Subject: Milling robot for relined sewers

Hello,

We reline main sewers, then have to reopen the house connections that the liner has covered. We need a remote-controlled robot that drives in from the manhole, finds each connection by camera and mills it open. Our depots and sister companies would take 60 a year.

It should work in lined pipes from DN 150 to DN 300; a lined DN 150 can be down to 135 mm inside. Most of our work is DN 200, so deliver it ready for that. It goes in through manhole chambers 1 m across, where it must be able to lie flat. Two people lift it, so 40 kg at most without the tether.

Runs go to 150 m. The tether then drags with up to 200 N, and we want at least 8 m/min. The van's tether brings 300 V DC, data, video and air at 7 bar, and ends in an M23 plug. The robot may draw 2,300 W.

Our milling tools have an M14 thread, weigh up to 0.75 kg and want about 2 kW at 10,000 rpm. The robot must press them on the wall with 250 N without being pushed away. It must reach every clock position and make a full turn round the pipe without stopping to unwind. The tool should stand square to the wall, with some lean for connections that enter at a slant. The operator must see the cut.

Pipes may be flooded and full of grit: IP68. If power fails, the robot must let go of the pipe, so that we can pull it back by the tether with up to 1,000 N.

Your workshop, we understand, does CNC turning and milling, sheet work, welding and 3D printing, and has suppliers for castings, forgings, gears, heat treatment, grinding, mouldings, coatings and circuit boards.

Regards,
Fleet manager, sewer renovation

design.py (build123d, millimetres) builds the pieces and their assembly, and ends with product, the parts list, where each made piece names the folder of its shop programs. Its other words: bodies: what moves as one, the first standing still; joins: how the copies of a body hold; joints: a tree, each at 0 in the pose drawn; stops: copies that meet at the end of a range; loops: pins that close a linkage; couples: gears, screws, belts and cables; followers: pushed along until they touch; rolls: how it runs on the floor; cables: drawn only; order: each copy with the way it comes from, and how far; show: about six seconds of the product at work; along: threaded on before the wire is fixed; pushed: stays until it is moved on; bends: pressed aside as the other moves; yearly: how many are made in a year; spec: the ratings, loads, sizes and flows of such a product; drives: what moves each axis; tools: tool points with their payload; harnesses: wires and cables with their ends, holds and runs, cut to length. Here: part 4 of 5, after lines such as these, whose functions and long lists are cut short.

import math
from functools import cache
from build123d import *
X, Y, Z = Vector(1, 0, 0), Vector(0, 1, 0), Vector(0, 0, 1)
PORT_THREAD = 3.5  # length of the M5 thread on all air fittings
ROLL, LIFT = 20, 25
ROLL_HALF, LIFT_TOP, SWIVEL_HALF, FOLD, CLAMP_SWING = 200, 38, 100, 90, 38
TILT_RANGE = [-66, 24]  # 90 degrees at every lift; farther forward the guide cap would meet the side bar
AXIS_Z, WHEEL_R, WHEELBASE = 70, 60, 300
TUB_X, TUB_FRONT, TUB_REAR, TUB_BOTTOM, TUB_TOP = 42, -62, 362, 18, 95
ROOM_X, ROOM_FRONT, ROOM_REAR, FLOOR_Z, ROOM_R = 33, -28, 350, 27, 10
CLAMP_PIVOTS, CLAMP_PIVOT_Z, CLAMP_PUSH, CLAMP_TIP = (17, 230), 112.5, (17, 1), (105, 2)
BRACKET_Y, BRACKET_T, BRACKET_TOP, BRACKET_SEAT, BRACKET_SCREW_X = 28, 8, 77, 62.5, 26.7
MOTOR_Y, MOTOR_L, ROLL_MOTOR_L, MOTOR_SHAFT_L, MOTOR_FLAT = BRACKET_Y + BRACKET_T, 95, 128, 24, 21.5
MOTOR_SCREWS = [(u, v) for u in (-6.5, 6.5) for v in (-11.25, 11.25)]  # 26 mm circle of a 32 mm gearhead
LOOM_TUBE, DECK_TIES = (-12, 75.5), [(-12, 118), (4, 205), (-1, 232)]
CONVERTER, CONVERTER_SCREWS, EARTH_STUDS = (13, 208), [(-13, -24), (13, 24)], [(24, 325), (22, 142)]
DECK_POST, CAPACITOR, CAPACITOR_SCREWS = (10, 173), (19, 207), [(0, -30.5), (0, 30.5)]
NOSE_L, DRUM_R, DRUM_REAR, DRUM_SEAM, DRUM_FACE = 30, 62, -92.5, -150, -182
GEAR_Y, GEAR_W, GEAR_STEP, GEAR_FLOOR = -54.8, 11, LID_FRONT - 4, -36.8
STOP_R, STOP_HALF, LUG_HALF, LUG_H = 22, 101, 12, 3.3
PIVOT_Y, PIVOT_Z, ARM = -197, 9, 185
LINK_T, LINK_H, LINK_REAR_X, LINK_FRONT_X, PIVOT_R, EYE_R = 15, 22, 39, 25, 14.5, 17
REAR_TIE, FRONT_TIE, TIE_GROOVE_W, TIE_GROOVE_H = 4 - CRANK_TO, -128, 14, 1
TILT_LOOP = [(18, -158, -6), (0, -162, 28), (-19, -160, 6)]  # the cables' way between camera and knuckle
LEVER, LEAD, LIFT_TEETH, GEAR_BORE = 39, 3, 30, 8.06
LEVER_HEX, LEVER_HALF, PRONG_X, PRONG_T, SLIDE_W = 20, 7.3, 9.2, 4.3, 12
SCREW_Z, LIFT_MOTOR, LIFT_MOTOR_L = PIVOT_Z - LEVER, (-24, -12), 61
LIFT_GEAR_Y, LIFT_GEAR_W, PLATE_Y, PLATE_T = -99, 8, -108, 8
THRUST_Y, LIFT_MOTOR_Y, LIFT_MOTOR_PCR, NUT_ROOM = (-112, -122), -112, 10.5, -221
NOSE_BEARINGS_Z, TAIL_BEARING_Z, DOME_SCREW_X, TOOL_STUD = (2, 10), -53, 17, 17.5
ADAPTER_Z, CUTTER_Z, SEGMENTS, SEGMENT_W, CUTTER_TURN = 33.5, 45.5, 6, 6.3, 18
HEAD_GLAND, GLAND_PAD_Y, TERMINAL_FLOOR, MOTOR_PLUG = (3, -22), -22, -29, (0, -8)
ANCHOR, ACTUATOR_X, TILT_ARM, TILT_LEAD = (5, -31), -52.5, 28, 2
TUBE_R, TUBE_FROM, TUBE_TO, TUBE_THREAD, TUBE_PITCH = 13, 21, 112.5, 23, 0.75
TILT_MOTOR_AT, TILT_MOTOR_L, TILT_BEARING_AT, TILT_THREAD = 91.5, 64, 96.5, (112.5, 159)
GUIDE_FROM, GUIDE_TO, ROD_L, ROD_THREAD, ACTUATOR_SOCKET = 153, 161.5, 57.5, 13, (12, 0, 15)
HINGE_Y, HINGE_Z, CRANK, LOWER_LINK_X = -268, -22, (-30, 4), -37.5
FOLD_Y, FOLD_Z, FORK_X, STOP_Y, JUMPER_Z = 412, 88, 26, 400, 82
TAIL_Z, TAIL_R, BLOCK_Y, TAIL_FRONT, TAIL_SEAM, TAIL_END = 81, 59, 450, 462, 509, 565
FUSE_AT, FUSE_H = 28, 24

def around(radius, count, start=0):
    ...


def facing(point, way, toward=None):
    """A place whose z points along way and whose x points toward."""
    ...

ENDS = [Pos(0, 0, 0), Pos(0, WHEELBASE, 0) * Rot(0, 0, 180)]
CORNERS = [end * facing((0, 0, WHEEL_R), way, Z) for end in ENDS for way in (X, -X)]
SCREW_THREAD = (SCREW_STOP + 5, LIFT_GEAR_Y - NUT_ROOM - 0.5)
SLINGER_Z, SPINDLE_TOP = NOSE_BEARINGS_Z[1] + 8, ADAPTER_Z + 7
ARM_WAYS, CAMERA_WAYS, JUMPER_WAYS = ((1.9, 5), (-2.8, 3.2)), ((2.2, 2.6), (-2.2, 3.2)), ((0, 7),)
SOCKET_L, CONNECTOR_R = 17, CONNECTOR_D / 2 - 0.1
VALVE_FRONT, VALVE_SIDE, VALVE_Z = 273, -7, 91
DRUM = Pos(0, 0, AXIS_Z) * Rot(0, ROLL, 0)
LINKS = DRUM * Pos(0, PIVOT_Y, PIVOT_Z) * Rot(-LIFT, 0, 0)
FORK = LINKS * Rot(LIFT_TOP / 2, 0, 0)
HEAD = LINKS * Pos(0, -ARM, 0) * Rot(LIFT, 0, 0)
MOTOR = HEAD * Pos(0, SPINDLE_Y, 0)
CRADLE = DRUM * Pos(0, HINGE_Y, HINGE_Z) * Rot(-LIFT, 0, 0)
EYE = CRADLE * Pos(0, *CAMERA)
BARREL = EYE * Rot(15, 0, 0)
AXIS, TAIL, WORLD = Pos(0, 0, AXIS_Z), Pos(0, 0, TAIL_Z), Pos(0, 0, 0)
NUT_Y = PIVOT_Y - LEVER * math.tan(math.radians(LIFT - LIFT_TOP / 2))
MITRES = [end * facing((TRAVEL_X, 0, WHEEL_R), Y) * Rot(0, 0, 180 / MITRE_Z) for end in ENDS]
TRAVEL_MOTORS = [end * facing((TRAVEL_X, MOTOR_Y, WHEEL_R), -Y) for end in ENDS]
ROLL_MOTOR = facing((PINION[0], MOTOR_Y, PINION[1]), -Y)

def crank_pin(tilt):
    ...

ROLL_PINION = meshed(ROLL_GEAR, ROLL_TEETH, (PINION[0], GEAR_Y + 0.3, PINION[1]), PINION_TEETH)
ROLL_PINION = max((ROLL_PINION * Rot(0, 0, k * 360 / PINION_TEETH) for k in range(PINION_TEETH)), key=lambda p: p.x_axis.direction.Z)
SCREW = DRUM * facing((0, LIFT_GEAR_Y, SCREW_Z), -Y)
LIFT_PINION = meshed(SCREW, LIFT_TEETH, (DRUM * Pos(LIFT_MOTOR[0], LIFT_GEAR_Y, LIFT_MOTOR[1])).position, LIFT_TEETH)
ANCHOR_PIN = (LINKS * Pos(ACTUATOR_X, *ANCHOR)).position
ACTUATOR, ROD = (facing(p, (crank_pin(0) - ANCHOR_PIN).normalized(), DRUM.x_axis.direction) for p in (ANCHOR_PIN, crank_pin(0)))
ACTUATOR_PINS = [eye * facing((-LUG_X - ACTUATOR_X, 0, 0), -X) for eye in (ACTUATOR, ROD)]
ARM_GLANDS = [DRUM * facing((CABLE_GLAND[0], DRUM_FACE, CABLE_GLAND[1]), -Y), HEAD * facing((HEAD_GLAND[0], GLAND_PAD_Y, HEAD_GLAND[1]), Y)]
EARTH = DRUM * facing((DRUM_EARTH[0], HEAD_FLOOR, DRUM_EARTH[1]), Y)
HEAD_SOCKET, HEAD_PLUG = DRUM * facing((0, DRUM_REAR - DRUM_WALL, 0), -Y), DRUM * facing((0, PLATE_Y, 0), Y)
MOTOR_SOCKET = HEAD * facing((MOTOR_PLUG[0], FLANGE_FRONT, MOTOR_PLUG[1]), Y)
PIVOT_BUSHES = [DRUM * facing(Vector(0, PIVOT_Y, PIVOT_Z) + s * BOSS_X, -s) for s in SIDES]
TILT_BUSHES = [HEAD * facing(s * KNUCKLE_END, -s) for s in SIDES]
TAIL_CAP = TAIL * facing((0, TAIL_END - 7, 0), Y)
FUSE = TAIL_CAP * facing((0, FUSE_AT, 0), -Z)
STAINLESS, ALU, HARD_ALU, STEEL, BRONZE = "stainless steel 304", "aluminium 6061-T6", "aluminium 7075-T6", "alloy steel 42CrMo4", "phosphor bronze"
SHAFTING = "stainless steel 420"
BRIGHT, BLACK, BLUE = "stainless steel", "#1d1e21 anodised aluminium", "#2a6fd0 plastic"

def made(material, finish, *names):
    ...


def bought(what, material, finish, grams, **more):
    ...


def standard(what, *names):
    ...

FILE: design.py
def rubber(what, *names):
    return {name: {"bought": what, "material": "rubber NBR", "finish": "black rubber"} for name in names}


def bearing(name, what, grams):
    return {f"{name} outer": bought(what, "bearing steel 100Cr6", "steel", 0.7 * grams), f"{name} inner": bought(what, "bearing steel 100Cr6", "steel", 0.3 * grams)}


def thread(male, d, pitch, start, end):
    return {"male": male, "d": d, "pitch": pitch, "from": start, "to": end}


def stem(d, pitch, length):
    return [thread(True, d, pitch, (0, 0, 0), (0, 0, -length))]


def push_in(name, kind, grams):
    what = f"push-in fitting {kind}"
    return {f"{name} fitting": bought(what, STAINLESS, BRIGHT, grams, threads=stem(5, 0.8, PORT_THREAD)), f"{name} release ring": bought(what, "acetal (POM)", BLUE, 0.2)}


def geared(name, what, grams, shaft, screws=()):
    holes = {"threads": [thread(False, 3, 0.5, (x, y, 0), (x, y, -6)) for x, y in screws]} if screws else {}
    return {name: bought(what, STEEL, "steel", grams - shaft, **holes), f"{name} shaft": bought(what, STEEL, "steel", shaft)}


def copies(text):
    """'Lid, Lid screw 1-6, Axle 2' as a list of copies."""
    out = []
    for item in text.split(", "):
        name, _, numbers = item.rpartition(" ")
        if not numbers[0].isdigit():
            name, numbers = item, "1"
        first, _, last = numbers.partition("-")
        out += [f"{name}-{k}" for k in range(int(first), int(last or first) + 1)]
    return out


def joined(how, these, those):
    these, those = copies(these), copies(those)
    return [[a, those[k * len(those) // len(these)], how] for k, a in enumerate(these)]


def spot(frame, *point):
    return [round(v, 4) for v in (frame * Pos(*point)).position]


def way(frame, direction):
    return [round(v, 6) for v in (frame * Pos(direction)).position - frame.position]


def put(what, side=None, travel=40, frame=WORLD, **more):
    step = {"put": [what] if what[0] == "@" else copies(what), **more}
    if isinstance(side, list):
        return {**step, "path": [way(frame, move) for move in side]}
    return {**step, "from": way(frame, side), "travel": travel} if side else step


def group(name, *steps):
    return {"group": name, "steps": list(steps)}


def hinge(name, on, moves, frame, point, axis, **more):
    return {"name": name, "type": "hinge", "on": on, "moves": moves, "at": spot(frame, *point), "axis": way(frame, axis), **more}


def carrier_steps(k):
    frame = CORNERS[k - 1]
    return [put(f"Axle bearing outer {k}, Axle bearing inner {k}", Z, 40, frame),
            group(f"carrier {k}", put(f"Bearing carrier {k}"), put(f"Axle seal {k}", Z, 10, frame), put(f"Carrier seal {k}", -Z, 10, frame)),
            put(f"@carrier {k}", Z, 40, frame), put(f"Carrier screw {3 * k - 2}-{3 * k}", Z, 30, frame)]


def axle_steps(k):
    end, pair = ENDS[k - 1], f"{2 * k - 1}-{2 * k}"
    roll_motor = [put("Roll motor, Roll motor shaft", Y), put("Motor screw 9-12", -Y)] if k == 1 else []
    return [group(f"drive {k}", put(f"Motor bracket {k}"), put(f"Needle bearing {k}", -Y, 35, end), *roll_motor, put(f"Travel motor {k}, Travel motor shaft {k}", Y, 160, end),
                  put(f"Motor screw {4 * k - 3}-{4 * k}", -Y, 45, end), put(f"Motor mitre gear {k}", -Y, 35, end)),
            put(f"Bracket dowel {pair}", Z, 100), put(f"@drive {k}", Z, 100), put(f"Bracket screw {pair}, Toe screw {pair}", Z, 100),
            put(f"Axle mitre gear {k}", [-Y * 7, -X, Z * 90], frame=end), group(f"axle {k}", put(f"Axle {k}"), put(f"Mitre key {k}", Y, 10, end)), put(f"@axle {k}", -X, 130, end),
            *carrier_steps(2 * k - 1), *carrier_steps(2 * k)]


def wheel_steps(k):
    frame = CORNERS[k - 1]
    return [group(f"wheel {k}", put(f"Wheel hub {k}"), put(f"Tyre {k}", Z, 20, frame), put(f"Dirt ring {k}", -Z, 10, frame),
                  put(f"Wheel cap {k}", Z, 15, frame), put(f"Wheel cap screw {3 * k - 2}-{3 * k}", Z, 15, frame)),
            put(f"Wheel key {k}", [Y * 10, Z * 90], frame=ENDS[(k - 1) // 2]), put(f"@wheel {k}", Z, 30, frame), put(f"Wheel lock washer {k}", Z, 20, frame),
            put(f"Wheel screw {k}", Z, 20, frame)]


def bush_steps(name, k, frame):
    return [group(f"{name} bush {k}", put(f"{name} bush {k}"), put(f"{name} seal {k}", -Z, 8, frame)), put(f"@{name} bush {k}", -Z, 60, frame)]


PIECES = {
    **made(STAINLESS, BRIGHT, "Tub", "Bearing carrier", "Wheel hub", "Wheel cap", "Nose housing", "Drum", "Drum head", "Pivot cap", "Eye cap", "Head plate", "Guide ring",
           "Type plate", "Hose clamp", "Wiper plate", "Fold pin", "Tail tube", "Tail cap", "Side plate"),
    **made(SHAFTING, BRIGHT, "Axle", "Roll shaft", "Lift shaft", "Tilt pin", "Tilt rod", "Actuator pin", "Arm pin", "Cradle pin", "Slinger nut", "Tool adapter", "Clamp lever"),
    **made(ALU, "aluminium", "Motor bracket", "Chin", "Chin lid", "Lift plate", "Lift post", "Board carrier", "Skid dome", "Tail fork", "Tail tongue"),
    **made(ALU, BLACK, "Lid", "Motor housing", "Top cover", "Bottom cover", "Collar", "Cradle", "Side bar", "Drive cheek", "Cable cheek",
           "Camera barrel", "Camera bezel", "Lower link"),
    **made(HARD_ALU, "#77797d anodised aluminium", "Clamp rail"),
    **made(HARD_ALU, BLACK, "Left link", "Right link", "Knuckle", "Actuator tube", "Actuator cap", "Actuator nose", "Push bar"),
    **made(STEEL, "steel", "Roll nut", "Lift screw", "Lift gear", "Lift lever", "Tilt screw", "Spindle"),
    **made("case-hardening steel 16MnCr5", "steel", "Roll gear", "Pinion shaft"),
    **made("steel C45", "#c42a1c paint", "Cutter core"),
    **made("cast iron", "steel", "Slide block"),
    **made(BRONZE, "bronze", "Pinion bush", "Stop ring", "Lift nut", "Pivot bush", "Tilt bush", "Tilt nut"),
    **made("brass C360", "brass", "Guide cap"),
    **made("acetal (POM)", "white plastic", "Loom tube"),
    **made("rubber NR", "#8a4a3c rubber", "Tyre"),
    **made("FR4", "green plastic", "Controller board", "Inverter board", "Head board", "Lamp board"),

    # The figures in brackets are the lengths that each unit is made up of
    **geared("Travel motor", "gear motor 32 mm 24 V 90 W: planetary 236:1, 8 N m (46), flat brushless motor (21), encoder and driver (28)", 420, 8, MOTOR_SCREWS),
    **geared("Roll motor", "gear motor 32 mm 24 V 30 W: high-power planetary 546:1, 12 N m (55), DC motor (42), brake (17), multi-turn SSI encoder (14)", 580, 9, MOTOR_SCREWS),
    **geared("Lift motor", "gear motor 28 mm 24 V 30 W: high-power planetary 150:1, 4.5 N m (37), flat brushless motor (17), Hall encoder and driver (7)", 220, 5, around(LIFT_MOTOR_PCR, 4)),
    **geared("Tilt motor", "gear motor 22 mm 24 V 20 W: high-power planetary 138:1, 1.8 N m (37), flat brushless motor (18), Hall encoder and driver (9)", 130, 0.9),
    **geared("Swivel motor", "DC gear motor 12 mm 12 V 1 W, planetary 1024:1, 0.25 N m", 16, 0.2),
    **{name: bought("frameless brushless motor 54 mm, 300 V 2 kW at 10000 rpm, with air jacket and thermistor", STEEL, finish, grams) for name, finish, grams in (("Cutter stator", "copper", 370), ("Cutter rotor", "steel", 215))},
    **{name: bought(f"hardened mitre gear m1.5 z20, {bore}", STEEL, "steel", 28) for name, bore in (("Axle mitre gear", "bore 12 with keyway"), ("Motor mitre gear", "bore 8 with flat, ground hub 12"))},
    **{name: bought("twin air cushion actuator, pads 20 wide and 130 long, stroke 10.5, 7 bar, with prestressed diaphragms that pull it shut", "rubber NBR", "black rubber", grams) for name, grams in (("Cushion base", 30), ("Cushion top", 15))},
    **{name: bought("capsule slip ring 12 mm, 6 ways 1 A", "PBT-GF30", "black plastic", 2) for name in ("Slip ring rotor", "Slip ring stator")},
    "Clamp valve": bought("3/2 flange solenoid valve 24 V 2 W with a 2 bar through port; when off it vents to its exhaust port", ALU, "aluminium", 70),
    "Exhaust valve": bought("duckbill exhaust check valve M5", STAINLESS, BRIGHT, 3, threads=stem(5, 0.8, PORT_THREAD)),
    "Converter": bought("isolated DC-DC converter brick 300 V to 24 V 300 W, with leads", ALU, "aluminium", 85),
    "Link capacitor": bought("DC link capacitor 270 uF 450 V, 25 x 50, in a foot clamp, with leads", ALU, "black plastic", 40),
    "Deck post": bought("hexagon spacer M3 x 50, male and female", STAINLESS, BRIGHT, 10, threads=[*stem(3, 0.5, 5), thread(False, 3, 0.5, (0, 0, 50), (0, 0, 43))]),
    "Fuse holder": bought("covered twin fuse holder with ceramic fuses F 10 A and T 2 A, 500 V DC, 32 long", "PBT-GF30", "black plastic", 22),
    "Heat pad": bought("soft thermal gap pad 18 x 36 x 2.5", "silicone", "grey rubber", 2),
    "Camera module": bought("miniature video camera module 12 V 0.6 W with lens and balanced output", "PC", "black plastic", 2),
    "Camera window": bought("toughened glass window 19.5 x 12 x 2, curved to R26", "glass", "clear", 1.5),
    "Light guide": bought("glass light guide 6 x 13", "glass", "clear", 1),
    "Cheek seal": bought("spring-energised PTFE face seal 22 x 27 x 2, light spring of 0.2 N per mm", "PTFE", "white plastic", 0.4, flexible=True),
    "Wave spring": bought("wave spring washer for a 608 bearing, 40 N", "spring steel", "steel", 0.3, flexible=True),
    "Wiper": bought("silicone wiper lip 58", "silicone", "#d8dade rubber", 3),
    "Diamond segment": bought("sintered diamond segment 24 x 8 x 6.3", STEEL, "#c42a1c paint", 8),
    "Coiled hose": bought("coiled PU hose 4x2.5", "TPU", BLUE, 3, flexible=True),
    "Tether socket": bought("hybrid socket M23, 2 poles 630 V 20 A, 2 screened pairs, earthed shell, one air way, IP68", STAINLESS, BRIGHT, 70, threads=stem(24, 1.5, 12)),
    **{f"Head {half}": bought(f"blind-mating hybrid {half} 21 mm, 4 poles 630 V 10 A, 3 pairs 2 A, one air way, with leads", "PBT-GF30", "black plastic", 12) for half in ("socket", "plug")},
    "Motor socket": bought("press-in connector 8 mm with angled plug, 3 poles 400 V 9 A, 2 signal poles, earthed shell", STAINLESS, BRIGHT, 2),
    "Motor plug": bought("press-in connector 8 mm with angled plug, 3 poles 400 V 9 A, 2 signal poles, earthed shell", "PBT-GF30", "black plastic", 1),
    "Actuator socket": bought("panel connector M8, 6 poles, with angled plug, IP68", STAINLESS, BRIGHT, 3, threads=[*stem(8, 1, 4), thread(True, 8, 1, (0, 0, 3), (0, 0, 7.5))]),
    "Actuator plug": bought("panel connector M8, 6 poles, with angled plug, IP68", "PBT-GF30", "black plastic", 3, threads=[thread(False, 8, 1, (0, 0, 0), (0, 0, 5))]),
    "Arm gland": bought("cable gland M14x1 with two-hole insert, IP68", STAINLESS, BRIGHT, 12, threads=stem(14, 1, 5)),
    "Gland cap": bought("cable gland M14x1 with two-hole insert, IP68", "PA6", "#27338f plastic", 1),
    "Camera gland": bought("cable gland M12x1 with two-hole insert, IP68", STAINLESS, BRIGHT, 9, threads=stem(12, 1, 5)),
    "Jumper gland": bought("cable gland M12x1.5, IP68", STAINLESS, BRIGHT, 12, threads=stem(12, 1.5, 5)),
    **push_in("Straight", "M5-4, straight", 4), **push_in("Elbow", "M5-4, swivel elbow", 6),
    **push_in("Lid", "M5-6, straight", 4), **push_in("Tail", "M5-6, swivel elbow", 6),
    "Hose barb": bought("barbed fitting M5 with sealant on its thread", "brass C360", "brass", 1.5, threads=stem(5, 0.8, 3)),
    "Purge barb": bought("barbed throttle fitting M5, orifice 0.4, with sealant on its thread", "brass C360", "brass", 1.5, threads=stem(5, 0.8, 3)),
    "Relief valve": bought("spring-loaded pressure relief M8x1 with seal, opens at 0.7 bar", STAINLESS, BRIGHT, 5, threads=stem(8, 1, 5)),
    "Fill plug": bought("self-closing nitrogen filling nipple M8x1 with seal", STAINLESS, BRIGHT, 5, threads=stem(8, 1, 5)),
    "Sling terminal": bought("swivelling swaged rope terminal M6, angled 45 degrees", STAINLESS, BRIGHT, 5, threads=stem(6, 1, 12)),
    "Lock nut": bought("self-locking bearing nut M10x0.75", STEEL, "steel", 4, threads=[thread(False, 10, 0.75, (0, 0, 0), (0, 0, 4.5))]),
    "Screw bush": bought("plain bush 8 x 10 x 6", BRONZE, "bronze", 1.5),
    "Fold bush": bought("plain bush 12 x 14 x 12", BRONZE, "bronze", 4),
    "Eye bush": bought("plain bush 8 x 10 x 8", BRONZE, "bronze", 2),
    "Needle bearing": bought("drawn-cup needle bearing HK1210, 12 x 16 x 10", "bearing steel 100Cr6", "steel", 4.6),
    "Earth lock washer": bought("toothed lock washer 4.3 x 8", STAINLESS, BRIGHT, 0.1),
    "Small lock washer": bought("toothed lock washer 3.2 x 6", STAINLESS, BRIGHT, 0.05),
    "Wheel lock washer": bought("ribbed lock washer 5.3 x 9", STAINLESS, BRIGHT, 0.2),
    "Clamp pivot pin": bought("hardened stainless pull dowel ISO 8735 6x12", SHAFTING, BRIGHT, 2.4),  # its extractor thread is not drawn
    "Pinion pin": bought("heavy coiled spring pin ISO 8748 3x12", "spring steel", "steel", 0.55),
    "Board spacer": bought("spacer 3.2 x 6 x 4", "PA6", "white plastic", 0.1),
    **{f"{name} key": bought(f"parallel key DIN 6885 A {size}, tempered stainless", SHAFTING, BRIGHT, grams)
       for name, size, grams in (("Wheel", "4x4x12", 1.4), ("Mitre", "4x4x8", 0.9), ("Roll", "4x4x10", 1.1))},
    **bearing("Axle bearing", "BEARING 6001", 21), **bearing("Roll bearing", "angular-contact ball bearing 71811 AC, 55 x 72 x 9, set back to back", 83),
    **bearing("Thrust bearing", "angular-contact ball bearing 7000, 10 x 26 x 8", 19),
    **bearing("Nose bearing", "angular-contact ball bearing 7001, 12 x 28 x 8, of a matched pair DB C3", 21),  # the fits take up the pair's end play
    **bearing("Tail bearing", "BEARING 608", 12), **bearing("Tilt bearing", "double-row angular-contact ball bearing 3900, 10 x 22 x 10", 17),

    **rubber("O-ring 280 x 1.5", "Lid seal"), **rubber("O-ring 78 x 1.5", "Nose seal"), **rubber("O-ring 56 x 1.5", "Chin seal"), **rubber("ORING 31.5x1.5", "Carrier seal"),
    **rubber("ORING 52.5x1.5", "Drum seal"), **rubber("ORING 91.5x1.5", "Coupling seal"), **rubber("ORING 93.5x1.5", "Tail seal"), **rubber("ORING 113.5x3.5", "Bumper ring"),
    **rubber("ORING 17.5x1.5", "Pivot seal"), **rubber("ORING 13.5x1.5", "Tilt seal"), **rubber("radial shaft seal 12 x 24 x 5", "Axle seal"), **rubber("radial shaft seal 60 x 75 x 5", "Roll seal"),
    **rubber("radial shaft seal with PTFE lip 16 x 24 x 5", "Spindle seal"), **rubber("axial dirt seal 42 x 50 x 2", "Dirt ring"),
    **rubber("ORING 51.5x1.5", "Top cover seal"), **rubber("ORING 50x1.5", "Bottom cover seal"), **rubber("ORING 42.5x1.5", "Dome seal"), **rubber("ORING 28.5x1", "Collar seal"),
    **rubber("ORING 21.5x1", "Tube seal"), **rubber("O-ring 31 x 1.5", "Terminal seal"), **rubber("ORING 5x1", "Air seal"), **rubber("ORING 9x1", "Lead seal"),
    **rubber("ORING 15.5x1.5", "Rod seal"), **rubber("O-ring 33 x 1", "Bezel seal"), **rubber("ORING 10.5x1", "Slinger seal"),

    **standard("ISO4762 M2x5", "Lamp board screw", "Corner screw"), **standard("ISO4762 M2x8", "Bezel screw"), **standard("ISO10642 M2x5", "Barrel screw"),
    **standard("ISO4762 M3x12", "Motor screw", "Bar screw"), **standard("ISO4762 M3x16", "Converter screw"), **standard("ISO4762 M3x20", "Valve screw"),
    **standard("ISO4762 M4x5", "Earth stud"), **standard("ISO4762 M4x8", "Side screw", "Flange screw"), **standard("ISO4762 M4x10", "Top cover screw", "Bottom cover screw"),
    **standard("ISO4762 M4x12", "Lid screw", "Toe screw"), **standard("ISO4762 M4x40", "Bracket screw"), **standard("ISO4762 M4x45", "Post screw"), **standard("ISO4762 M5x10", "Wheel screw"),
    **standard("ISO4762 M5x16", "Chin screw", "Tongue screw"), **standard("ISO4762 M5x25", "Nose screw"), **standard("ISO4762 M5x35", "Fork screw"), **standard("ISO4762 M6x25", "Coupling screw"),
    **standard("ISO10642 M3x6", "Side plate screw"), **standard("ISO10642 M3x8", "Chin lid screw", "Lift motor screw", "Deck post screw"), **standard("ISO10642 M3x10", "Carrier screw"),
    **standard("ISO10642 M3x14", "Cheek screw"), **standard("ISO10642 M3x16", "Dome screw", "Collar screw"), **standard("ISO10642 M4x8", "Bar plug"),
    **standard("ISO10642 M4x10", "Wheel cap screw", "Head plate screw"), **standard("ISO10642 M4x14", "Tail screw"), **standard("ISO10642 M4x22", "Guide cap screw"),
    **standard("ISO10642 M5x12", "Drum screw", "Pivot screw", "Eye screw"), **standard("ISO7380 M3x8", "Board carrier screw", "Board screw", "Hose clamp screw", "Wiper screw"),
    **standard("ISO7380 M3x12", "Head board screw"), **standard("ISO7380 M3x6", "Connector screw"), **standard("ISO4026 M5x3", "Air way plug"), **standard("ISO4026 M3x4", "Keel plug"),
    **standard("ISO4026 M2x5", "Swivel set screw"), **standard("ISO2338 6x36", "Hinge pin"), **standard("ISO2338 6x35", "Rail pin"), **standard("ISO2338 6x16", "Chin dowel"),
    **standard("ISO4762 M3x4", "Earth screw"), **standard("ISO4762 M3x5", "Fuse holder screw", "Capacitor screw"), **standard("DIN6799 9", "Fold clip"), **standard("DIN6799 6", "Actuator clip"),
    **standard("ISO2338 4x10", "Bracket dowel"), **standard("ISO7380 M4x6", "Grease plug"), **standard("ISO10642 M6x8", "Fork plug"),
}
for name, threads in {
    "Roll shaft": [thread(True, 50, 1, (0, -60, 0), (0, GEAR_Y, 0))],
    "Roll nut": [thread(False, 50, 1, (0, 0, 0), (0, 0, 5))],
    "Lift screw": [thread(True, 12, LEAD, (0, 0, SCREW_THREAD[0]), (0, 0, SCREW_THREAD[1])), thread(True, 10, 0.75, (0, 0, LIFT_GEAR_W), (0, 0, 15))],
    "Lift nut": [thread(False, 12, LEAD, (0, 0, -9), (0, 0, 9))],
    "Tilt screw": [thread(True, 10, TILT_LEAD, (0, 0, TILT_THREAD[0]), (0, 0, TILT_THREAD[1])), thread(True, 10, 0.75, (0, 0, TILT_BEARING_AT - 4.5), (0, 0, TILT_BEARING_AT + 1))],
    "Tilt nut": [thread(False, 10, TILT_LEAD, (0, 0, -4), (0, 0, 12)), thread(True, 14, 1, (0, 0, 2), (0, 0, 12))],
    "Tilt rod": [thread(False, 14, 1, (0, 0, -ROD_L), (0, 0, ROD_THREAD - ROD_L))],
    "Actuator tube": [thread(False, TUBE_THREAD, TUBE_PITCH, (0, 0, face + 2 * s), (0, 0, face + 6.5 * s)) for face, s in ((TUBE_FROM, 1), (TUBE_TO, -1))],
    "Actuator cap": [thread(True, TUBE_THREAD, TUBE_PITCH, (0, 0, TUBE_FROM + 2), (0, 0, TUBE_FROM + 6))],
    "Actuator nose": [thread(True, TUBE_THREAD, TUBE_PITCH, (0, 0, TUBE_TO - 2), (0, 0, TUBE_TO - 6))],
    "Spindle": [thread(True, 10, 1, (0, 0, SLINGER_Z + 1.5), (0, 0, SPINDLE_TOP))],
    "Slinger nut": [thread(False, 10, 1, (0, 0, 0), (0, 0, ADAPTER_Z - SLINGER_Z))],
    "Tool adapter": [thread(False, 10, 1, (0, 0, 0), (0, 0, SPINDLE_TOP - ADAPTER_Z + 0.9)), thread(True, 14, 2, (0, 0, 15), (0, 0, 12 + TOOL_STUD))],
    "Cutter core": [thread(False, 14, 2, (0, 0, 0), (0, 0, TOOL_STUD + 3))],
}.items():
    PIECES[name]["threads"] = threads


def axle_body(k):
    pair, six = f"{2 * k - 1}-{2 * k}", f"{6 * k - 5}-{6 * k}"
    return copies(f"Axle {k}, Mitre key {k}, Axle mitre gear {k}, Wheel key {pair}, Axle bearing inner {pair}, Dirt ring {pair}, Wheel hub {pair}, Tyre {pair}, Wheel cap {pair}, "
                  f"Wheel lock washer {pair}, Wheel screw {pair}, Wheel cap screw {six}")


BODIES = {
    "carriage": ["Tub-1"],
    "front axle": axle_body(1),
    "rear axle": axle_body(2),
    "front pinion": copies("Motor mitre gear 1, Travel motor shaft 1"),
    "rear pinion": copies("Motor mitre gear 2, Travel motor shaft 2"),
    "rail": copies("Clamp rail"),
    "front levers": copies("Rail pin 1, Clamp lever 1-2"),
    "rear levers": copies("Rail pin 2, Clamp lever 3-4"),
    "push bar": copies("Push bar, Cushion top 1-2"),
    "roll pinion": copies("Pinion shaft, Pinion pin, Roll motor shaft"),
    "stop ring": copies("Stop ring"),
    "drum": copies("Drum, Roll shaft, Roll bearing inner 1-2, Roll nut, Roll gear, Roll key, Drum seal, Drum screw 1-6, Drum head, Coupling seal, Coupling screw 1-4, Chin, "
                   "Chin screw 1-2, Chin lid, Chin seal, Chin lid screw 1-4, Hinge pin, Lift plate, Lift post 1-3, Post screw 1-3, Lift motor, Lift motor screw 1-4, Thrust bearing outer 1-2, "
                   "Screw bush, Pivot bush 1-2, Pivot seal 1-2, Head board, Board spacer 1-3, Head board screw 1-3, Arm gland 1, Gland cap, Camera gland, Straight fitting 1-3, "
                   "Elbow fitting 1-2, Straight release ring 1-3, Elbow release ring 1-2, Hose barb 1, Air way plug, Coiled hose, Chin dowel 1-2, Small lock washer, Earth screw, "
                   "Purge barb, Head socket, Head plug, Connector screw 1-4"),
    "lift pinion": copies("Lift gear 2, Lift motor shaft"),
    "lift screw": copies("Lift screw, Lift gear 1, Lock nut, Thrust bearing inner 1-2"),
    "lift nut": copies("Lift nut"),
    "left slide": copies("Slide block 1"),
    "right slide": copies("Slide block 2"),
    "arm": copies("Left link, Right link, Lift shaft, Lift lever, Pivot cap 1-2, Pivot screw 1-2, Eye cap 1-2, Eye screw 1-2, Arm pin, Tilt pin 1-2, Actuator pin 1, Actuator clip 1"),
    "head": copies("Knuckle, Tilt bush 1-2, Tilt seal 1-2, Actuator pin 2, Actuator clip 2, Head plate, Side screw 1-6, Flange screw 1-4, Head plate screw 1-4, Guide cap, Guide ring, "
                   "Guide cap screw, Motor housing, Top cover, Bottom cover, Top cover screw 1-5, Bottom cover screw 1-5, Skid dome, Dome screw 1-2, Collar, Collar screw 1-4, "
                   "Cutter stator, Nose bearing outer 1-2, Tail bearing outer, Wave spring, Spindle seal, Arm gland 2, Elbow fitting 3, Elbow release ring 3, Terminal seal, "
                   "Air seal 1-4, Lead seal, Motor socket, Motor plug, Top cover seal, Bottom cover seal, Dome seal, Collar seal"),
    "actuator": copies("Actuator tube, Actuator cap, Actuator nose, Tube seal 1-2, Rod seal, Tilt motor, Tilt bearing outer, Eye bush 1, Actuator socket, Actuator plug"),
    "tilt screw": copies("Tilt screw, Tilt motor shaft, Lock nut 2, Tilt bearing inner"),
    "tilt rod": copies("Tilt rod, Tilt nut, Eye bush 2"),
    "spindle": copies("Spindle, Cutter rotor, Nose bearing inner 1-2, Tail bearing inner, Slinger nut, Slinger seal, Tool adapter, Cutter core, Diamond segment 1-6"),
    "lower link": copies("Lower link"),
    "cradle": copies("Cradle, Cradle pin, Side bar, Bar screw 1-2, Corner screw 1-4, Bar plug, Type plate, Hose clamp, Hose clamp screw 1-3, Wiper, Wiper plate, Wiper screw 1-3, Drive cheek, Cable cheek, "
                     "Cheek screw 1-4, Cheek seal 1-2, Swivel motor shaft, Swivel set screw, Slip ring stator"),
    "camera": copies("Camera barrel, Camera bezel, Bezel seal, Bezel screw 1-4, Barrel screw 1-2, Camera window, Light guide 1-2, Lamp board, Lamp board screw 1-2, Camera module, "
                     "Swivel motor, Slip ring rotor"),
    "tail": copies("Tail tongue, Fold bush 1-2, Tongue screw 1-4, Sling terminal 1-2, Tail tube, Tail cap, Tail seal, Bumper ring, Tail screw 1-6, Tether socket, Jumper gland 2, "
                   "Tail fitting, Tail release ring, Hose barb 2, Fuse holder, Fuse holder screw"),
}

# All screws, the roll nut and the actuator's threads go in with thread locker, set screws in outer walls and the air way plug with sealant, and wet press fits with retaining compound.
JOINS = [
    *joined("glue", "Axle bearing outer 1-4", "Bearing carrier 1-4"), *joined("press", "Axle bearing inner 1-4", "Axle 1-2"), *joined("press", "Axle seal 1-4", "Bearing carrier 1-4"),
    *joined("overmould", "Tyre 1-4", "Wheel hub 1-4"), *joined("glue", "Dirt ring 1-4", "Wheel hub 1-4"), *joined("glue", "Motor mitre gear 1-2", "Travel motor shaft 1-2"),
    *joined("press", "Needle bearing 1-2", "Motor bracket 1-2"),
    *joined("press", "Clamp lever 1-4", "Rail pin 1-2"), *joined("glue", "Heat pad, Cushion base, Cushion top 1-2", "Lid, Push bar"), *joined("snap", "Loom tube", "Motor bracket 1"),
    *joined("press", "Clamp pivot pin 1-4", "Lid"), *joined("press", "Chin dowel 1-2", "Drum head"), *joined("press", "Motor socket", "Head plate"), *joined("snap", "Fold clip 1-2", "Fold pin 1-2"),
    *joined("press", "Pinion bush, Bracket dowel 1-4", "Tub"), *joined("press", "Pinion pin", "Pinion shaft"),
    *joined("press", "Roll bearing outer 1-2, Roll seal", "Nose housing"), *joined("press", "Roll bearing inner 1-2, Roll gear", "Roll shaft"),
    *joined("press", "Pivot bush 1-2, Screw bush", "Drum head"), *joined("press", "Thrust bearing outer 1-2", "Lift plate"),
    *joined("glue", "Roll nut", "Roll shaft"),  # thread locker keeps the bearings' preload
    *joined("press", "Thrust bearing inner 1-2", "Lift screw"), *joined("glue", "Lift gear 1-2", "Lift screw, Lift motor shaft"),
    *joined("press", "Hinge pin, Arm pin, Cradle pin", "Chin lid, Right link, Cradle"), *joined("press", "Tilt bush 1-2", "Knuckle"),
    *joined("press", "Tilt bearing outer, Tilt bearing inner", "Actuator tube, Tilt screw"), *joined("glue", "Tilt motor", "Actuator tube"), *joined("press", "Eye bush 1-2", "Actuator cap, Tilt rod"),
    *joined("press", "Actuator pin 1-2", "Right link, Knuckle"), *joined("snap", "Actuator clip 1-2", "Actuator pin 1-2"),
    *joined("press", "Coiled hose", "Elbow release ring 1"),  # the collets of two push-in fittings grip it
    *joined("press", "Guide ring, Chin seal", "Guide cap, Chin lid"), *joined("glue", "Cutter stator, Cutter rotor", "Motor housing, Spindle"),
    *joined("press", "Nose bearing outer 1-2", "Top cover"), *joined("press", "Spindle seal", "Collar"), *joined("glue", "Light guide 1-2", "Camera bezel"),
    *joined("press", "Nose bearing inner 1-2, Tail bearing inner", "Spindle"), *joined("braze", "Diamond segment 1-6", "Cutter core"),
    *joined("glue", "Type plate, Camera window, Slip ring stator", "Side bar, Camera bezel, Cable cheek"), *joined("glue", "Swivel motor, Slip ring rotor", "Camera barrel"),
    *joined("solder", "Camera module", "Lamp board"), *joined("press", "Fold pin 1-2", "Tail fork"), *joined("press", "Fold bush 1-2", "Tail tongue"),
]

NUT_RANGE = [round(LEVER * math.tan(math.radians(a)) + NUT_Y - PIVOT_Y, 3) for a in (-LIFT_TOP / 2, LIFT_TOP / 2)]
ROD_RANGE = sorted(round((crank_pin(tilt) - ANCHOR_PIN).length - (crank_pin(0) - ANCHOR_PIN).length, 3) for tilt in TILT_RANGE)
FRONT_PIVOT, REAR_PIVOT = (Pos(0, y, CLAMP_PIVOT_Z) for y in CLAMP_PIVOTS)
SLIDES = (("left", PRONG_X + 2), ("right", -PRONG_X - 2))
SLIDE_RANGE = [round(LEVER / math.cos(math.radians(a)) - math.hypot(LEVER, NUT_Y - PIVOT_Y), 3) for a in (0, LIFT_TOP / 2)]
JOINTS = [
    hinge("front wheels", "carriage", "front axle", ENDS[0], (0, 0, WHEEL_R), X),
    hinge("rear wheels", "carriage", "rear axle", ENDS[1], (0, 0, WHEEL_R), -X),
    hinge("front motor", "carriage", "front pinion", MITRES[0], (0, 0, 20), Z),
    hinge("rear motor", "carriage", "rear pinion", MITRES[1], (0, 0, 20), Z),
    hinge("clamp", "carriage", "rear levers", REAR_PIVOT, (0, 0, 0), X, range=[0, CLAMP_SWING]),  # the pipe or the cushions' own stroke ends it
    hinge("front levers", "carriage", "front levers", FRONT_PIVOT, (0, 0, 0), X),
    hinge("push bar", "rear levers", "push bar", REAR_PIVOT, (0, *CLAMP_PUSH), X),
    hinge("rail", "rear levers", "rail", REAR_PIVOT, (0, *CLAMP_TIP), X),
    hinge("arm roll", "carriage", "drum", DRUM, (0, DRUM_REAR, 0), Y, range=[-ROLL_HALF - ROLL, ROLL_HALF - ROLL]),
    hinge("roll motor", "carriage", "roll pinion", ROLL_PINION, (0, 0, 20), Z),
    hinge("roll stop", "carriage", "stop ring", AXIS, (0, GEAR_FLOOR - 2, 0), Y, range=[-STOP_HALF, STOP_HALF]),
    hinge("lift", "drum", "arm", LINKS, (0, 0, 0), -X, range=[-LIFT, LIFT_TOP - LIFT]),
    {"name": "lift nut", "type": "slide", "on": "drum", "moves": "lift nut", "at": spot(DRUM, 0, NUT_Y, SCREW_Z), "axis": -Y, "range": NUT_RANGE},
    *({"name": f"{side} slide", "type": "slide", "on": "arm", "moves": f"{side} slide", "at": spot(DRUM, x, NUT_Y, SCREW_Z), "axis": way(FORK, -Z), "range": SLIDE_RANGE} for side, x in SLIDES),
    hinge("lift screw", "drum", "lift screw", SCREW, (0, 0, 20), Z),
    hinge("lift motor", "drum", "lift pinion", LIFT_PINION, (0, 0, 4), Z),
    hinge("tilt", "arm", "head", HEAD, (0, 0, 0), X, range=TILT_RANGE),
    hinge("actuator", "arm", "actuator", ACTUATOR, (0, 0, 0), X),
    {"name": "tilt rod", "type": "slide", "on": "actuator", "moves": "tilt rod", "at": spot(ACTUATOR, 0, 0, GUIDE_FROM), "axis": way(ACTUATOR, Z), "range": ROD_RANGE},
    hinge("tilt screw", "actuator", "tilt screw", ACTUATOR, (0, 0, TILT_BEARING_AT + 5), Z),
    hinge("spindle", "head", "spindle", MOTOR, (0, 0, 0), Z),
    hinge("cradle", "drum", "cradle", CRADLE, (0, 0, 0), -X),
    hinge("lower link", "arm", "lower link", LINKS, (LOWER_LINK_X + 2, *CRANK), X),
    hinge("camera swivel", "cradle", "camera", EYE, (0, 0, 0), -X, range=[35 - SWIVEL_HALF, 35 + SWIVEL_HALF]),
    hinge("fold", "carriage", "tail", WORLD, (0, FOLD_Y, FOLD_Z), X, range=[0, FOLD], holds_by="hand"),
]

ORDER = [
    put("Tub"), *axle_steps(1), put("Converter, Deck post, Earth lock washer 1-2", Z, 100), put("Converter screw 1-2, Earth stud 1-2", Z, 100), *axle_steps(2),
    put("Pinion bush, Nose seal", -Y), put("Pinion shaft", -Y, 95), put("Pinion pin", X, 90, ROLL_PINION), put("Loom tube", [Y * 50, Z * 60]),
    group("nose", put("Nose housing"), put("Roll bearing outer 1, Roll bearing inner 1", -Y), put("Roll bearing outer 2, Roll bearing inner 2", Y), put("Roll seal", -Y),
          put("Roll shaft", -Y, 60), put("Roll nut", Y), put("Roll key", Z, 60, DRUM), put("Roll gear", Y), put("Stop ring", Y), put("Grease plug", X, 15)),
    put("@nose", -Y), put("Nose screw 1-4", -Y, 50), put("Drum seal", -Y), put("Drum", -Y), put("Drum screw 1-6", -Y, 70),
    group("head socket", put("Head socket")), put("@head socket", -Y, 75), put("Connector screw 1-2", -Y, 65),

    group("lift drive", put("Lift plate"), put("Thrust bearing outer 1, Thrust bearing inner 1", Y), put("Thrust bearing outer 2, Thrust bearing inner 2", -Y), put("Lift screw", -Y),
          put("Lock nut", Y), put("Lift motor, Lift motor shaft", -Y, 140), put("Lift motor screw 1-4", Y), put("Head plug", Y), put("Connector screw 3-4", Y),
          put("Lift gear 1", Y), put("Lift gear 2", Y), put("Board spacer 1-3", -Y, 120), put("Head board", -Y, 120), put("Head board screw 1-3", -Y, 130),
          put("Lift nut", -Y), put("Slide block 1", X, 45, DRUM), put("Slide block 2", -X, 45, DRUM), put("Lift lever", Z, 90, FORK)),
    group("drum head", put("Drum head"), put("Screw bush, Hose barb 1, Purge barb, Small lock washer", Y, 90), put("Earth screw 1", Y), put("Chin dowel 1-2", -Y, 60), put("Air way plug", X, 15, DRUM),
          put("Lift post 1-3", Y), put("@lift drive", Y, 120), put("Post screw 1-3", Y, 70), *bush_steps("Pivot", 2, PIVOT_BUSHES[1]), put("Camera gland", -Y, 60),
          put("Lift shaft", X, 120, DRUM), *bush_steps("Pivot", 1, PIVOT_BUSHES[0]), put("Coupling seal", Y, 60),
          put("Arm gland 1, Gland cap", -Y, 60)),
    put("@drum head", -Y, 60), put("Coupling screw 1-4", -Y, 100),
    *(put(f"Straight fitting {k}, Straight release ring {k}", -Y, 90) for k in (1, 2, 3)), *(put(f"Elbow fitting {k}, Elbow release ring {k}", Z, 40, DRUM) for k in (1, 2)),
    put("Coiled hose", in_place="threaded"),

    group("bezel", put("Camera bezel"), put("Camera window, Light guide 1-2", -Y, 20, BARREL)),
    group("lamp board", put("Lamp board"), put("Camera module", -Y, 10, BARREL)),

    group("camera", put("Camera barrel"), put("Barrel screw 1-2", X, 15, EYE), put("Swivel motor, Swivel motor shaft", X, 40, EYE), put("Slip ring rotor, Slip ring stator", -X, 20, EYE), put("@lamp board", -Y, 30, BARREL),
          put("Lamp board screw 1-2, Bezel seal", -Y, 30, BARREL), put("@bezel", -Y, 20, BARREL), put("Bezel screw 1-4", -Y, 15, BARREL),
          put("Cheek seal 1", X, 15, EYE), put("Drive cheek", X, 15, EYE), put("Swivel set screw", Z, 30, EYE), put("Cheek seal 2", -X, 15, EYE), put("Cable cheek", -X, 15, EYE)),
    group("cradle", put("Cradle"), put("@camera", Z, 30, CRADLE), put("Cheek screw 1-4", -Z, 20, CRADLE), put("Wiper", -Y, 20, CRADLE), put("Wiper plate", -Y, 20, CRADLE),
          put("Wiper screw 1-3", -Y, 20, CRADLE), put("Side bar", X, 20, CRADLE), put("Bar screw 1-2, Corner screw 1-4, Bar plug, Type plate, Hose clamp", X, 20, CRADLE), put("Hose clamp screw 1-3", X, 20, CRADLE)),
    group("chin", put("Chin"), put("Chin seal", Z, 10, DRUM), put("Chin lid", Z, 10, DRUM), put("Chin lid screw 1-4", Z, 30, DRUM)),
    put("@chin", -Y, 60), put("Chin screw 1-2", -Z, 40, DRUM), put("@cradle", -Y, 90, CRADLE), put("Hinge pin", -X, 90, DRUM),

    group("knuckle", put("Knuckle"), *bush_steps("Tilt", 1, TILT_BUSHES[0]), *bush_steps("Tilt", 2, TILT_BUSHES[1]), put("Actuator pin 2", -X, 15, HEAD), put("Arm gland 2", Y, 60),
          put("Tilt pin 1", [-X * 24, Y * 30], frame=HEAD), put("Tilt pin 2", [X * 24, Y * 30], frame=HEAD), put("Terminal seal, Air seal 1", -Y, 20),
          put("Elbow fitting 3, Elbow release ring 3", Y, 70)),
    group("tilt screw", put("Tilt screw"), put("Tilt bearing outer, Tilt bearing inner", -Z, 20, ACTUATOR), put("Lock nut 2", -Z, 10, ACTUATOR)),
    group("tilt rod", put("Tilt rod"), put("Eye bush 2", X, 15, ROD), put("Tilt nut", -Z, 15, ROD)),
    group("actuator nose", put("Actuator nose"), put("Rod seal", Z, 8, ACTUATOR), put("Tube seal 2", -Z, 8, ACTUATOR)),
    group("actuator cap", put("Actuator cap"), put("Eye bush 1", X, 20, ACTUATOR), put("Tube seal 1", Z, 8, ACTUATOR), put("Actuator socket, Actuator plug", X, 10, ACTUATOR)),
    group("actuator", put("Actuator tube"), put("@tilt screw", Z, 25, ACTUATOR), put("Tilt motor, Tilt motor shaft", -Z, 80, ACTUATOR), put("@tilt rod", Z, 50, ACTUATOR),
          put("@actuator nose", Z, 90, ACTUATOR), put("@actuator cap", -Z, 10, ACTUATOR)),
    group("right link", put("Right link"), put("Lower link", X, 20, DRUM), put("Arm pin", X, 25, DRUM), put("Actuator pin 1", -X, 20, DRUM)),
    put("@right link", -X, 60, DRUM), put("Cradle pin", -X, 60, DRUM), put("@knuckle", X, 120, DRUM), put("Left link", X, 60, DRUM),
    *(step for k, side in ((1, X), (2, -X)) for step in (put(f"Pivot cap {k}, Eye cap {k}", side, 50, DRUM), put(f"Pivot screw {k}, Eye screw {k}", side, 50, DRUM))),
    put("@actuator", -X, 60, DRUM), *(put(f"Actuator clip {k}", -X, 40, pin) for k, pin in enumerate(ACTUATOR_PINS, 1)),

    group("rotor", put("Spindle"), put("Cutter rotor", -Z, 55, HEAD), put("Tail bearing outer, Tail bearing inner", -Z, 15, HEAD)),
    group("spindle", put("Top cover"), *(put(f"Nose bearing outer {k}, Nose bearing inner {k}", Z, 20, HEAD) for k in (1, 2)), put("@rotor", -Z, 50, HEAD),
          put("Top cover seal", -Z, 60, HEAD), put("Collar seal", Z, 40, HEAD), put("Collar", Z, 40, HEAD), put("Collar screw 1-4, Spindle seal", Z, 40, HEAD), put("Slinger nut", Z, 30, HEAD)),
    group("bottom cover", put("Bottom cover"), put("Wave spring", Z, 15, HEAD), put("Dome seal", -Z, 10, HEAD),
          put("Skid dome", -Z, 10, HEAD), put("Bottom cover seal", Z, 10, HEAD), put("Dome screw 1-2", Z, 20, HEAD)),
    group("motor socket", put("Motor socket")), group("motor plug", put("Motor plug")),
    group("cutter motor", put("Motor housing"), put("Cutter stator, Air seal 4", Z, 55, HEAD), put("@spindle", Z, 60, HEAD), put("Top cover screw 1-5", Z, 50, HEAD), put("@bottom cover", -Z, 15, HEAD),
          put("Bottom cover screw 1-5", -Z, 30, HEAD), put("Air seal 2-3, Lead seal", Y, 10), put("Head plate", Y, 15), put("Head plate screw 1-4", Y, 25),
          put("@motor socket", Y, 25), put("@motor plug", Y, 25)),
    put("@cutter motor", -Y, 20), put("Flange screw 1-2", [Y * 25, Z * 60], frame=HEAD), put("Flange screw 3-4", [Y * 15, -Z * 60], frame=HEAD),
    put("Side screw 1-3", X, 50, HEAD), put("Side screw 4-6", -X, 50, HEAD),
    group("guide", put("Guide cap"), put("Guide ring", -X, 15, HEAD)), put("@guide", X, 40, HEAD), put("Guide cap screw", X, 50, HEAD),

    group("deck", put("Board carrier"), put("Link capacitor", -Z, 10), put("Capacitor screw 1-2", -Z, 35)),
    put("@deck", Z, 80), put("Board carrier screw 1-2, Deck post screw", Z, 60), put("Controller board, Inverter board", Z, 60), put("Board screw 1-8", Z, 60),
    put("Jumper gland 1", Y, 20), put("Tail fork", Y, 20), put("Fork screw 1-4", Y, 100), put("Fork plug 1-2", Z, 20), put("Keel plug", X, 30),
    group("tail cap", put("Tail cap"), put("Tail seal, Fuse holder", -Y, 20), put("Fuse holder screw", -Y, 20), put("Tether socket", Y, 20)),
    group("tail", put("Tail tube"), put("Jumper gland 2", -Y, 15), put("Hose barb 2", [-X * 10, Y * 100]), put("Tail fitting, Tail release ring", X, 15), put("Bumper ring", Y, 10),
          put("@tail cap", Y, 20), put("Tail screw 1-6", Y, 40), put("Tail tongue", -Y, 20), put("Tongue screw 1-4", -Y, 80), put("Fold bush 1", X, 50), put("Fold bush 2", -X, 50),
          put("Sling terminal 1-2", Z, 30)),
    put("@tail", Y, 60), put("Fold pin 1", X, 60), put("Fold pin 2", -X, 60), put("Fold clip 1-2", Z, 60),
    group("rail", put("Push bar"), put("Clamp lever 1, Clamp lever 3", X, 10), put("Clamp lever 2, Clamp lever 4", -X, 10), put("Clamp rail", Z, 20), put("Rail pin 1-2", X)),
    group("lid", put("Lid"), put("Lid seal, Heat pad, Air seal 5-6", -Z, 20), put("Clamp valve", -Z, 20), put("Valve screw 1-3", -Z, 30),
          put("Lid fitting, Lid release ring", Z, 20), put("Exhaust valve", Z, 20), put("Cushion base, Cushion top 1-2", Z, 40),
          put("@rail", Z, 25), put("Clamp pivot pin 1, Clamp pivot pin 3", X), put("Clamp pivot pin 2, Clamp pivot pin 4", -X)),
    put("@lid", Z, 60), put("Lid screw 1-6", Z, 50),
    *(step for k, side in ((1, X), (2, -X)) for step in (put(f"Side plate {k}, Fill plug {k}, Relief valve {k}", side), put(f"Side plate screw {4 * k - 3}-{4 * k}", side))),
    *(step for k in (1, 2, 3, 4) for step in wheel_steps(k)),
    group("cutter", put("Cutter core"), *(put(f"Diamond segment {k + 1}", Z, 50, HEAD) for k in range(SEGMENTS))),
    put("Slinger seal", Z, 20, HEAD), put("Tool adapter", Z, 20, HEAD), put("@cutter", Z, 20, HEAD),
]


# 300 V DC, 8 A, isolated and monitored in the van: through the tether socket to two fuses in the tail, 10 A for the cutter and 2 A for the converter, so that a dead
#   cutter leaves the drives alive; then by the jumper to the inverter board and its link capacitor. Its return, HV_RET, meets the 24 V side only through a bleed resistor of 10 megohms.
#   Tub, drum and cutter head each have an earth wire, and the tail is earthed by the socket's shell.
# 24 V, 6 A, isolated from the 300 V: from the converter to the controller (6.3 A fuse): the travel motors, which have their own drivers, and the roll motor's bridge, each with
#   its encoder; through a 2 A fuse the roll brake, clamp valve, head board and the inverter's isolating converter.
# 12 V, 1 A: made on the head board for camera, lamps and swivel motor; that board also commands the drivers in the lift and tilt motors, keeps their encoders' counts
#   through a power cut, and reads the cutter's thermistor.
# The stop button is on the van's desk and cuts the 300 V: all drives stop, the roll brake closes, the clamp vents through the lid, and the lift and tilt screws lock themselves.
# Video, tether link and CAN each have a twisted pair, screened where it lies beside the 300 V. Tub and drum head each have a pressure sensor;
#   tail, cutter motor, actuator and camera are sealed off without one

def plug(board, ref, **more):
    return {"board": f"{board} board-1", "ref": ref, **more}


def end_on(copy, frame, point, out, by="lead", **more):
    return {"on": copy, "by": by, "at": spot(frame, *point), "out": way(frame, out), **more}


def solder_cups(copy, frame, point, out, count, **more):
    face = frame * facing(point, out)
    return end_on(copy, frame, point, out, "solder", pins={str(k): spot(face, x, y, 0) for k, (x, y) in enumerate(around(1.3, count), 1)}, **more)


def fitting(copy, mouth, **more):
    return end_on(copy, mouth, (0, 0, 0), Z, "fitting", **more)


def held(copy, frame, point, along, how="by", **more):
    return {how: copy, "at": spot(frame, *point), "along": way(frame, along), **more}


def wires(start, end, size, amps, nets, first=1, onto=1):
    """'NET:colour ...' from pin first onward, to pin onto onward; '-' passes over a pin."""
    used = [(pin, *item.split(":")) for pin, item in enumerate(nets.split(), first) if item != "-"]
    return [[net, f"{start}.{pin}", f"{end}.{onto + k - 1}", f"{size} {colour} PTFE", amps[min(k, len(amps)) - 1]] for k, (pin, net, colour) in enumerate(used, 1)]


def motor_nets(axis):
    return f"+24V:red GND:black {axis}_PWM:orange {axis}_DIR:blue {axis}_A:yellow {axis}_B:white"


def cable(kind, d, start, end, amps, nets, first=1):
    """'NET:colour ...', from pin first onward at both ends."""
    cores = [[net, str(first + k), str(first + k), colour, amps[min(k, len(amps) - 1)]] for k, item in enumerate(nets.split()) for net, colour in [item.split(":")]]
    return {"kind": kind, "d": d, "from": start, "to": end, "cores": cores}


def stripped(body, frame, point, along):
    return {"by": "strip", "body": body, "at": spot(frame, *point), "along": way(frame, along)}


def lead(name, after, start, end, run, *cores):
    return {"name": name, "after": after, "ends": {"a": start, "b": end}, "runs": [["a", *run, "b"]], "wires": wires("a", "b", *cores)}


def hose(name, after, d, bore, start, end, run, **holds):
    return {"name": name, "after": after, "ends": {"a": start, "b": end}, "holds": holds, "runs": [["a", *run, "b"]],
            "cables": [{"kind": f"blue PU hose {d}x{bore}", "d": d, "from": "a", "to": "b"}]}


def arm_glands(side):
    """One hole of each gland, and two ties under the near link that lead the cable past the camera"""
    x, d = ARM_WAYS[side]
    glands = {f"gland {k}": held(f"Arm gland-{k}", place, (x, 0, 2), Z) for k, place in enumerate(ARM_GLANDS, 1)}
    ties = {name: held("Left link-1", LINKS, (LINK_FRONT_X + 7.5 - 5 * side, y - 4 * side, -(LINK_H + d) / 2 - 0.1), Y, "tie")
            for name, y in (("link", REAR_TIE), ("front tie", FRONT_TIE))}
    return {**glands, **ties}


def arm_run(side):
    return ["gland 1", 140, spot(DRUM, 33 - 5 * side, -240, 8), "link", REAR_TIE - FRONT_TIE, "front tie",
            175 - 33 * side, *(spot(LINKS, x, y + 3 * side, z) for x, y, z in TILT_LOOP), "gland 2"]


BOARDS_IN, LID_ON, ARM_ON, HEAD_OPEN = "Board screw-1", "Lid screw-1", "Side screw-1", "Post screw-1"
VIDEO, CAN = "VIDEO_P:violet VIDEO_N:pink", "CANH:green CANL:grey"
PHASES, NTC, SCREENED_PAIR = "U:brown V:black W:grey", "NTC:white GND:blue", "2x0.08 screened twisted-pair robot cable"
JUMPER = [("VIDEO_P", "socket.1", "controller.1", "violet", 0.02), ("VIDEO_N", "socket.2", "controller.2", "pink", 0.02), ("LINK_A", "socket.3", "controller.3", "yellow", 0.02),
          ("LINK_B", "socket.4", "controller.4", "white", 0.02), ("HV_RET", "socket.5", "inverter.1", "blue", 7.7), ("HV", "fuse.2", "inverter.3", "brown", 7),
          ("HV_AUX", "fuse.3", "inverter.4", "red", 0.7), ("PE", "socket.7", "earth.1", "green-yellow", 0)]
JUMPER_MM2 = [0.14] * 4 + [0.75] * 4
HARNESSES = [
    {"name": "Tether jumper", "after": "Fold pin-2",
     "ends": {"socket": end_on("Tether socket-1", TAIL_CAP, (-3, 0, -5), -Z, "solder", pitch=2, after="Tether socket-1"),
              "fuse": end_on("Fuse holder-1", FUSE, (-10, 0, FUSE_H), Z, "solder", pitch=5, after="Tether socket-1"),
              "rear": stripped("tail", WORLD, (0, TAIL_FRONT + 18, JUMPER_Z), Y), "front": stripped("carriage", WORLD, (0, ROOM_REAR - 4, JUMPER_Z), Y),
              "inverter": plug("Inverter", "J1", fitted_in_place=True, amps=8.5), "controller": plug("Controller", "J7", fitted_in_place=True),
              "earth": end_on("Earth stud-1", WORLD, (*EARTH_STUDS[0], FLOOR_Z), -X, "ring M4", fitted_in_place=True)},
     "holds": {"tail": held("Jumper gland-2", WORLD, (0, TAIL_FRONT, JUMPER_Z), Y, after="Tail screw-1"), "tub": held("Jumper gland-1", WORLD, (0, TUB_REAR, JUMPER_Z), Y),
               "deck": held("Board carrier-1", WORLD, (*DECK_TIES[2], BRACKET_TOP - 1.3), Y, "tie", after="Board carrier-1")},
     "runs": [["socket", 100, "rear"], ["fuse", 85, "rear"], ["rear", 18, "tail", 105, "tub", 16, "front"], ["front", 90, (14, 305, 88), "inverter"], ["front", 75, (0, 325, 55), "earth"],
              {"via": ["front", 125, (7, 305, 77), (9, 268, 75), "deck", 140, (-5, 160, 76), (-13, 135, 100), "controller"], "cover": "twisted"}],
     "cables": [{"kind": "4x0.75 + 2x2x0.14 screened hybrid robot cable with PTFE cores", "d": JUMPER_WAYS[0][1], "from": "rear", "to": "front",
                 "cores": [[net, str(k), str(k), f"{colour} {JUMPER_MM2[k - 1]} mm2", amps] for k, (net, _, _, colour, amps) in enumerate(JUMPER, 1)]}],
     "wires": [["HV_IN", "socket.6", "fuse.1", "0.75 mm2 brown PTFE", 7.7],
               *([net, *ends, f"{JUMPER_MM2[k - 1]} mm2 {colour} PTFE", amps] for k, (net, start, end, colour, amps) in enumerate(JUMPER, 1)
                 for ends in ((start, f"rear.{k}"), (f"front.{k}", end)))]},
    lead("Link capacitor", BOARDS_IN, plug("Inverter", "J5", keyed="white housing"), end_on("Link capacitor-1", WORLD, (CAPACITOR[0], CAPACITOR[1] + 25, BRACKET_TOP - 14), Y),
         [150, (26, 268, 72), (16, 279, 84), (2, 276, 90)], "0.75 mm2", [3.5], "HV_RET:blue - HV:brown"),
    lead("Converter input", BOARDS_IN, plug("Inverter", "J2", keyed="red housing"), end_on("Converter-1", WORLD, (23, CONVERTER[1] - 29, 33), -Y), [85, (20, 148, 62)], "AWG22", [1],
         "HV_AUX:brown - HV_RET:blue"),
    lead("Converter output", BOARDS_IN, plug("Controller", "J4"), end_on("Converter-1", WORLD, (1, CONVERTER[1] - 29, 33), -Y), [110, (10, 130, 101), (9, 142, 85), (6, 150, 50)],
         "AWG22", [3], "VIN:red VIN:red GND:black GND:black"),
    lead("Front motor", BOARDS_IN, plug("Controller", "J1", keyed="red housing"), end_on("Travel motor-1", TRAVEL_MOTORS[0], (4, 0, -MOTOR_L), -Z), [60, (19, 137, 100), (18, 143, 78)],
         "AWG22", [3, 3, 0.02], motor_nets("FRONT")),
    lead("Rear motor", BOARDS_IN, plug("Controller", "J2", keyed="white housing"), end_on("Travel motor-2", TRAVEL_MOTORS[1], (-6, 5, -MOTOR_L), -Z), [65, (0, 137, 100), (-2, 146, 78)],
         "AWG22", [3, 3, 0.02], motor_nets("REAR")),
    lead("Roll motor", BOARDS_IN, plug("Controller", "J3"), end_on("Roll motor-1", ROLL_MOTOR, (0, 15.8, 16 - ROLL_MOTOR_L), Y), [60, (-19, 136, 99), (-17, 144, 80)],
         "AWG26", [1.3, 1.3, 0.1], "ROLL_M1:red ROLL_M2:black +3V3:orange GND:blue ROLL_CLK:yellow ROLL_DATA:white AUX24:brown BRAKE:grey"),
    lead("Board link", BOARDS_IN, plug("Controller", "J6"), plug("Inverter", "J4", keyed="both ends are wired alike"), [65, (-25, 130, 101), (-24, 155, 100)], "AWG26", [0.1, 0.1, 0.02],
         "AUX24>+24V:red GND:black INV_TX:yellow INV_RX:white"),
    lead("Clamp valve", "Fold pin-2", plug("Controller", "J8"), end_on("Clamp valve-1", WORLD, (-28, VALVE_FRONT, VALVE_Z), -Y), [180, (-28, 130, 101), (-30, 200, 92)],
         "AWG26", [0.1], "AUX24:red VALVE:black"),
    {"name": "Roll loom", "after": BOARDS_IN,
     "ends": {"inverter": plug("Inverter", "J3", fitted_in_place=True, amps=8.5), "controller": plug("Controller", "J5", fitted_in_place=True),
              "socket": end_on("Head socket-1", HEAD_SOCKET, (0, 2, -SOCKET_L), -Z, after="Head socket-1"),
              "earth": end_on("Earth stud-2", WORLD, (*EARTH_STUDS[1], FLOOR_Z), -X, "ring M4", fitted_in_place=True)},
     "holds": {"deck": held("Board carrier-1", WORLD, (*DECK_TIES[0], BRACKET_TOP - 2.8), Y, "tie", after="Board carrier-1")},
     "runs": [["inverter", 50, (-6, 142, 78), "deck"], ["controller", 75, (-9, 130, 101), (-10, 143, 88), "deck"], ["earth", 75, (1, 146, 55), "deck"],
              ["deck", 220, (LOOM_TUBE[0], MOTOR_Y, LOOM_TUBE[1] + 1), (LOOM_TUBE[0] + 1, -10, LOOM_TUBE[1] + 1), (0, -55, AXIS_Z + 3), "socket"]],
     "cables": [cable(SCREENED_PAIR, 1.8, "controller", "socket", [0.02], pair, first) for pair, first in ((CAN, 3), (VIDEO, 5))],
     "wires": [*wires("controller", "socket", "AWG26", [1.9], "AUX24:red GND:black"), ["PE", "earth.1", "socket.10", "0.75 mm2 green-yellow PTFE"],
               *wires("inverter", "socket", "0.75 mm2", [6.2], PHASES, onto=7)]},
    {"name": "Cutter cable", "after": ARM_ON,
     "ends": {"plug": end_on("Head plug-1", HEAD_PLUG, (0, -2, -PLATE_T), -Z, after="Head plug-1"), "head": plug("Head", "J1", after=HEAD_OPEN, keyed="red housing"),
              "drum": end_on("Earth screw-1", EARTH, (0, 0, 0), Y, "ring M3", after="Earth screw-1", fitted_in_place=True),
              "rear": stripped("drum", ARM_GLANDS[0], (ARM_WAYS[0][0], 0, -12), Z), "front": stripped("head", ARM_GLANDS[1], (ARM_WAYS[0][0], 0, -6), Z),
              "motor": solder_cups("Motor plug-1", MOTOR_SOCKET, (1.5, 4.8, 3.5), Y, 4, after="Motor plug-1")},
     "holds": arm_glands(0),
     "runs": [{"via": ["plug", 45, spot(DRUM, 3, -140, 9), "head"], "cover": "twisted"}, ["plug", 70, spot(DRUM, 17, -143, -3), "rear"], ["plug", 65, spot(DRUM, 12, -148, 6), "drum"],
              ["rear", 14, *arm_run(0), 8, "front"], ["front", 15, "motor"]],
     "cables": [cable("4x0.75 PUR robot cable", ARM_WAYS[0][1], "rear", "front", [6.2, 6.2, 6.2, 0], PHASES + " PE:green-yellow")],
     "wires": [*wires("plug", "head", "AWG26", [1.9, 1.9, 0.02], f"+24V:red GND:black {CAN} {VIDEO}"), ["PE", "plug.10", "drum.1", "0.75 mm2 green-yellow PTFE"],
               *wires("plug", "rear", "0.75 mm2", [6.2, 6.2, 6.2, 0], PHASES + " PE:green-yellow", 7), *wires("front", "motor", "0.75 mm2", [6.2, 6.2, 6.2, 0], PHASES + " PE:green-yellow")]},
    {"name": "Thermistor cable", "after": ARM_ON,
     "ends": {"head": plug("Head", "J5", after=HEAD_OPEN, fitted_in_place=True), "front": stripped("head", ARM_GLANDS[1], (ARM_WAYS[1][0], 0, -6), Z),
              "motor": solder_cups("Motor plug-1", MOTOR_SOCKET, (-2.5, 4.4, 3.5), Y, 2, after="Motor plug-1")},
     "holds": arm_glands(1),
     "runs": [["head", 57, *arm_run(1), 8, "front"], ["front", 15, "motor"]],
     "cables": [cable("2x0.14 PUR robot cable", ARM_WAYS[1][1], "head", "front", [0.01], NTC)], "wires": wires("front", "motor", "0.14 mm2", [0.01], NTC)},
    lead("Stator leads", "@motor socket", end_on("Cutter stator-1", MOTOR, (MOTOR_PLUG[0], 20, MOTOR_PLUG[1]), Y),
         solder_cups("Motor socket-1", MOTOR_SOCKET, (0, 0, -4), -Z, 5, after="Motor socket-1"), [10], "AWG20", [6.2, 6.2, 6.2, 0.01], f"{PHASES} {NTC}"),
    lead("Lift motor", "Head board screw-1", plug("Head", "J2", keyed="black housing"), end_on("Lift motor-1", DRUM, (LIFT_MOTOR[0], -165, LIFT_MOTOR[1] + 13.8), Z), [45],
         "AWG26", [1.3, 1.3, 0.02], motor_nets("LIFT")),
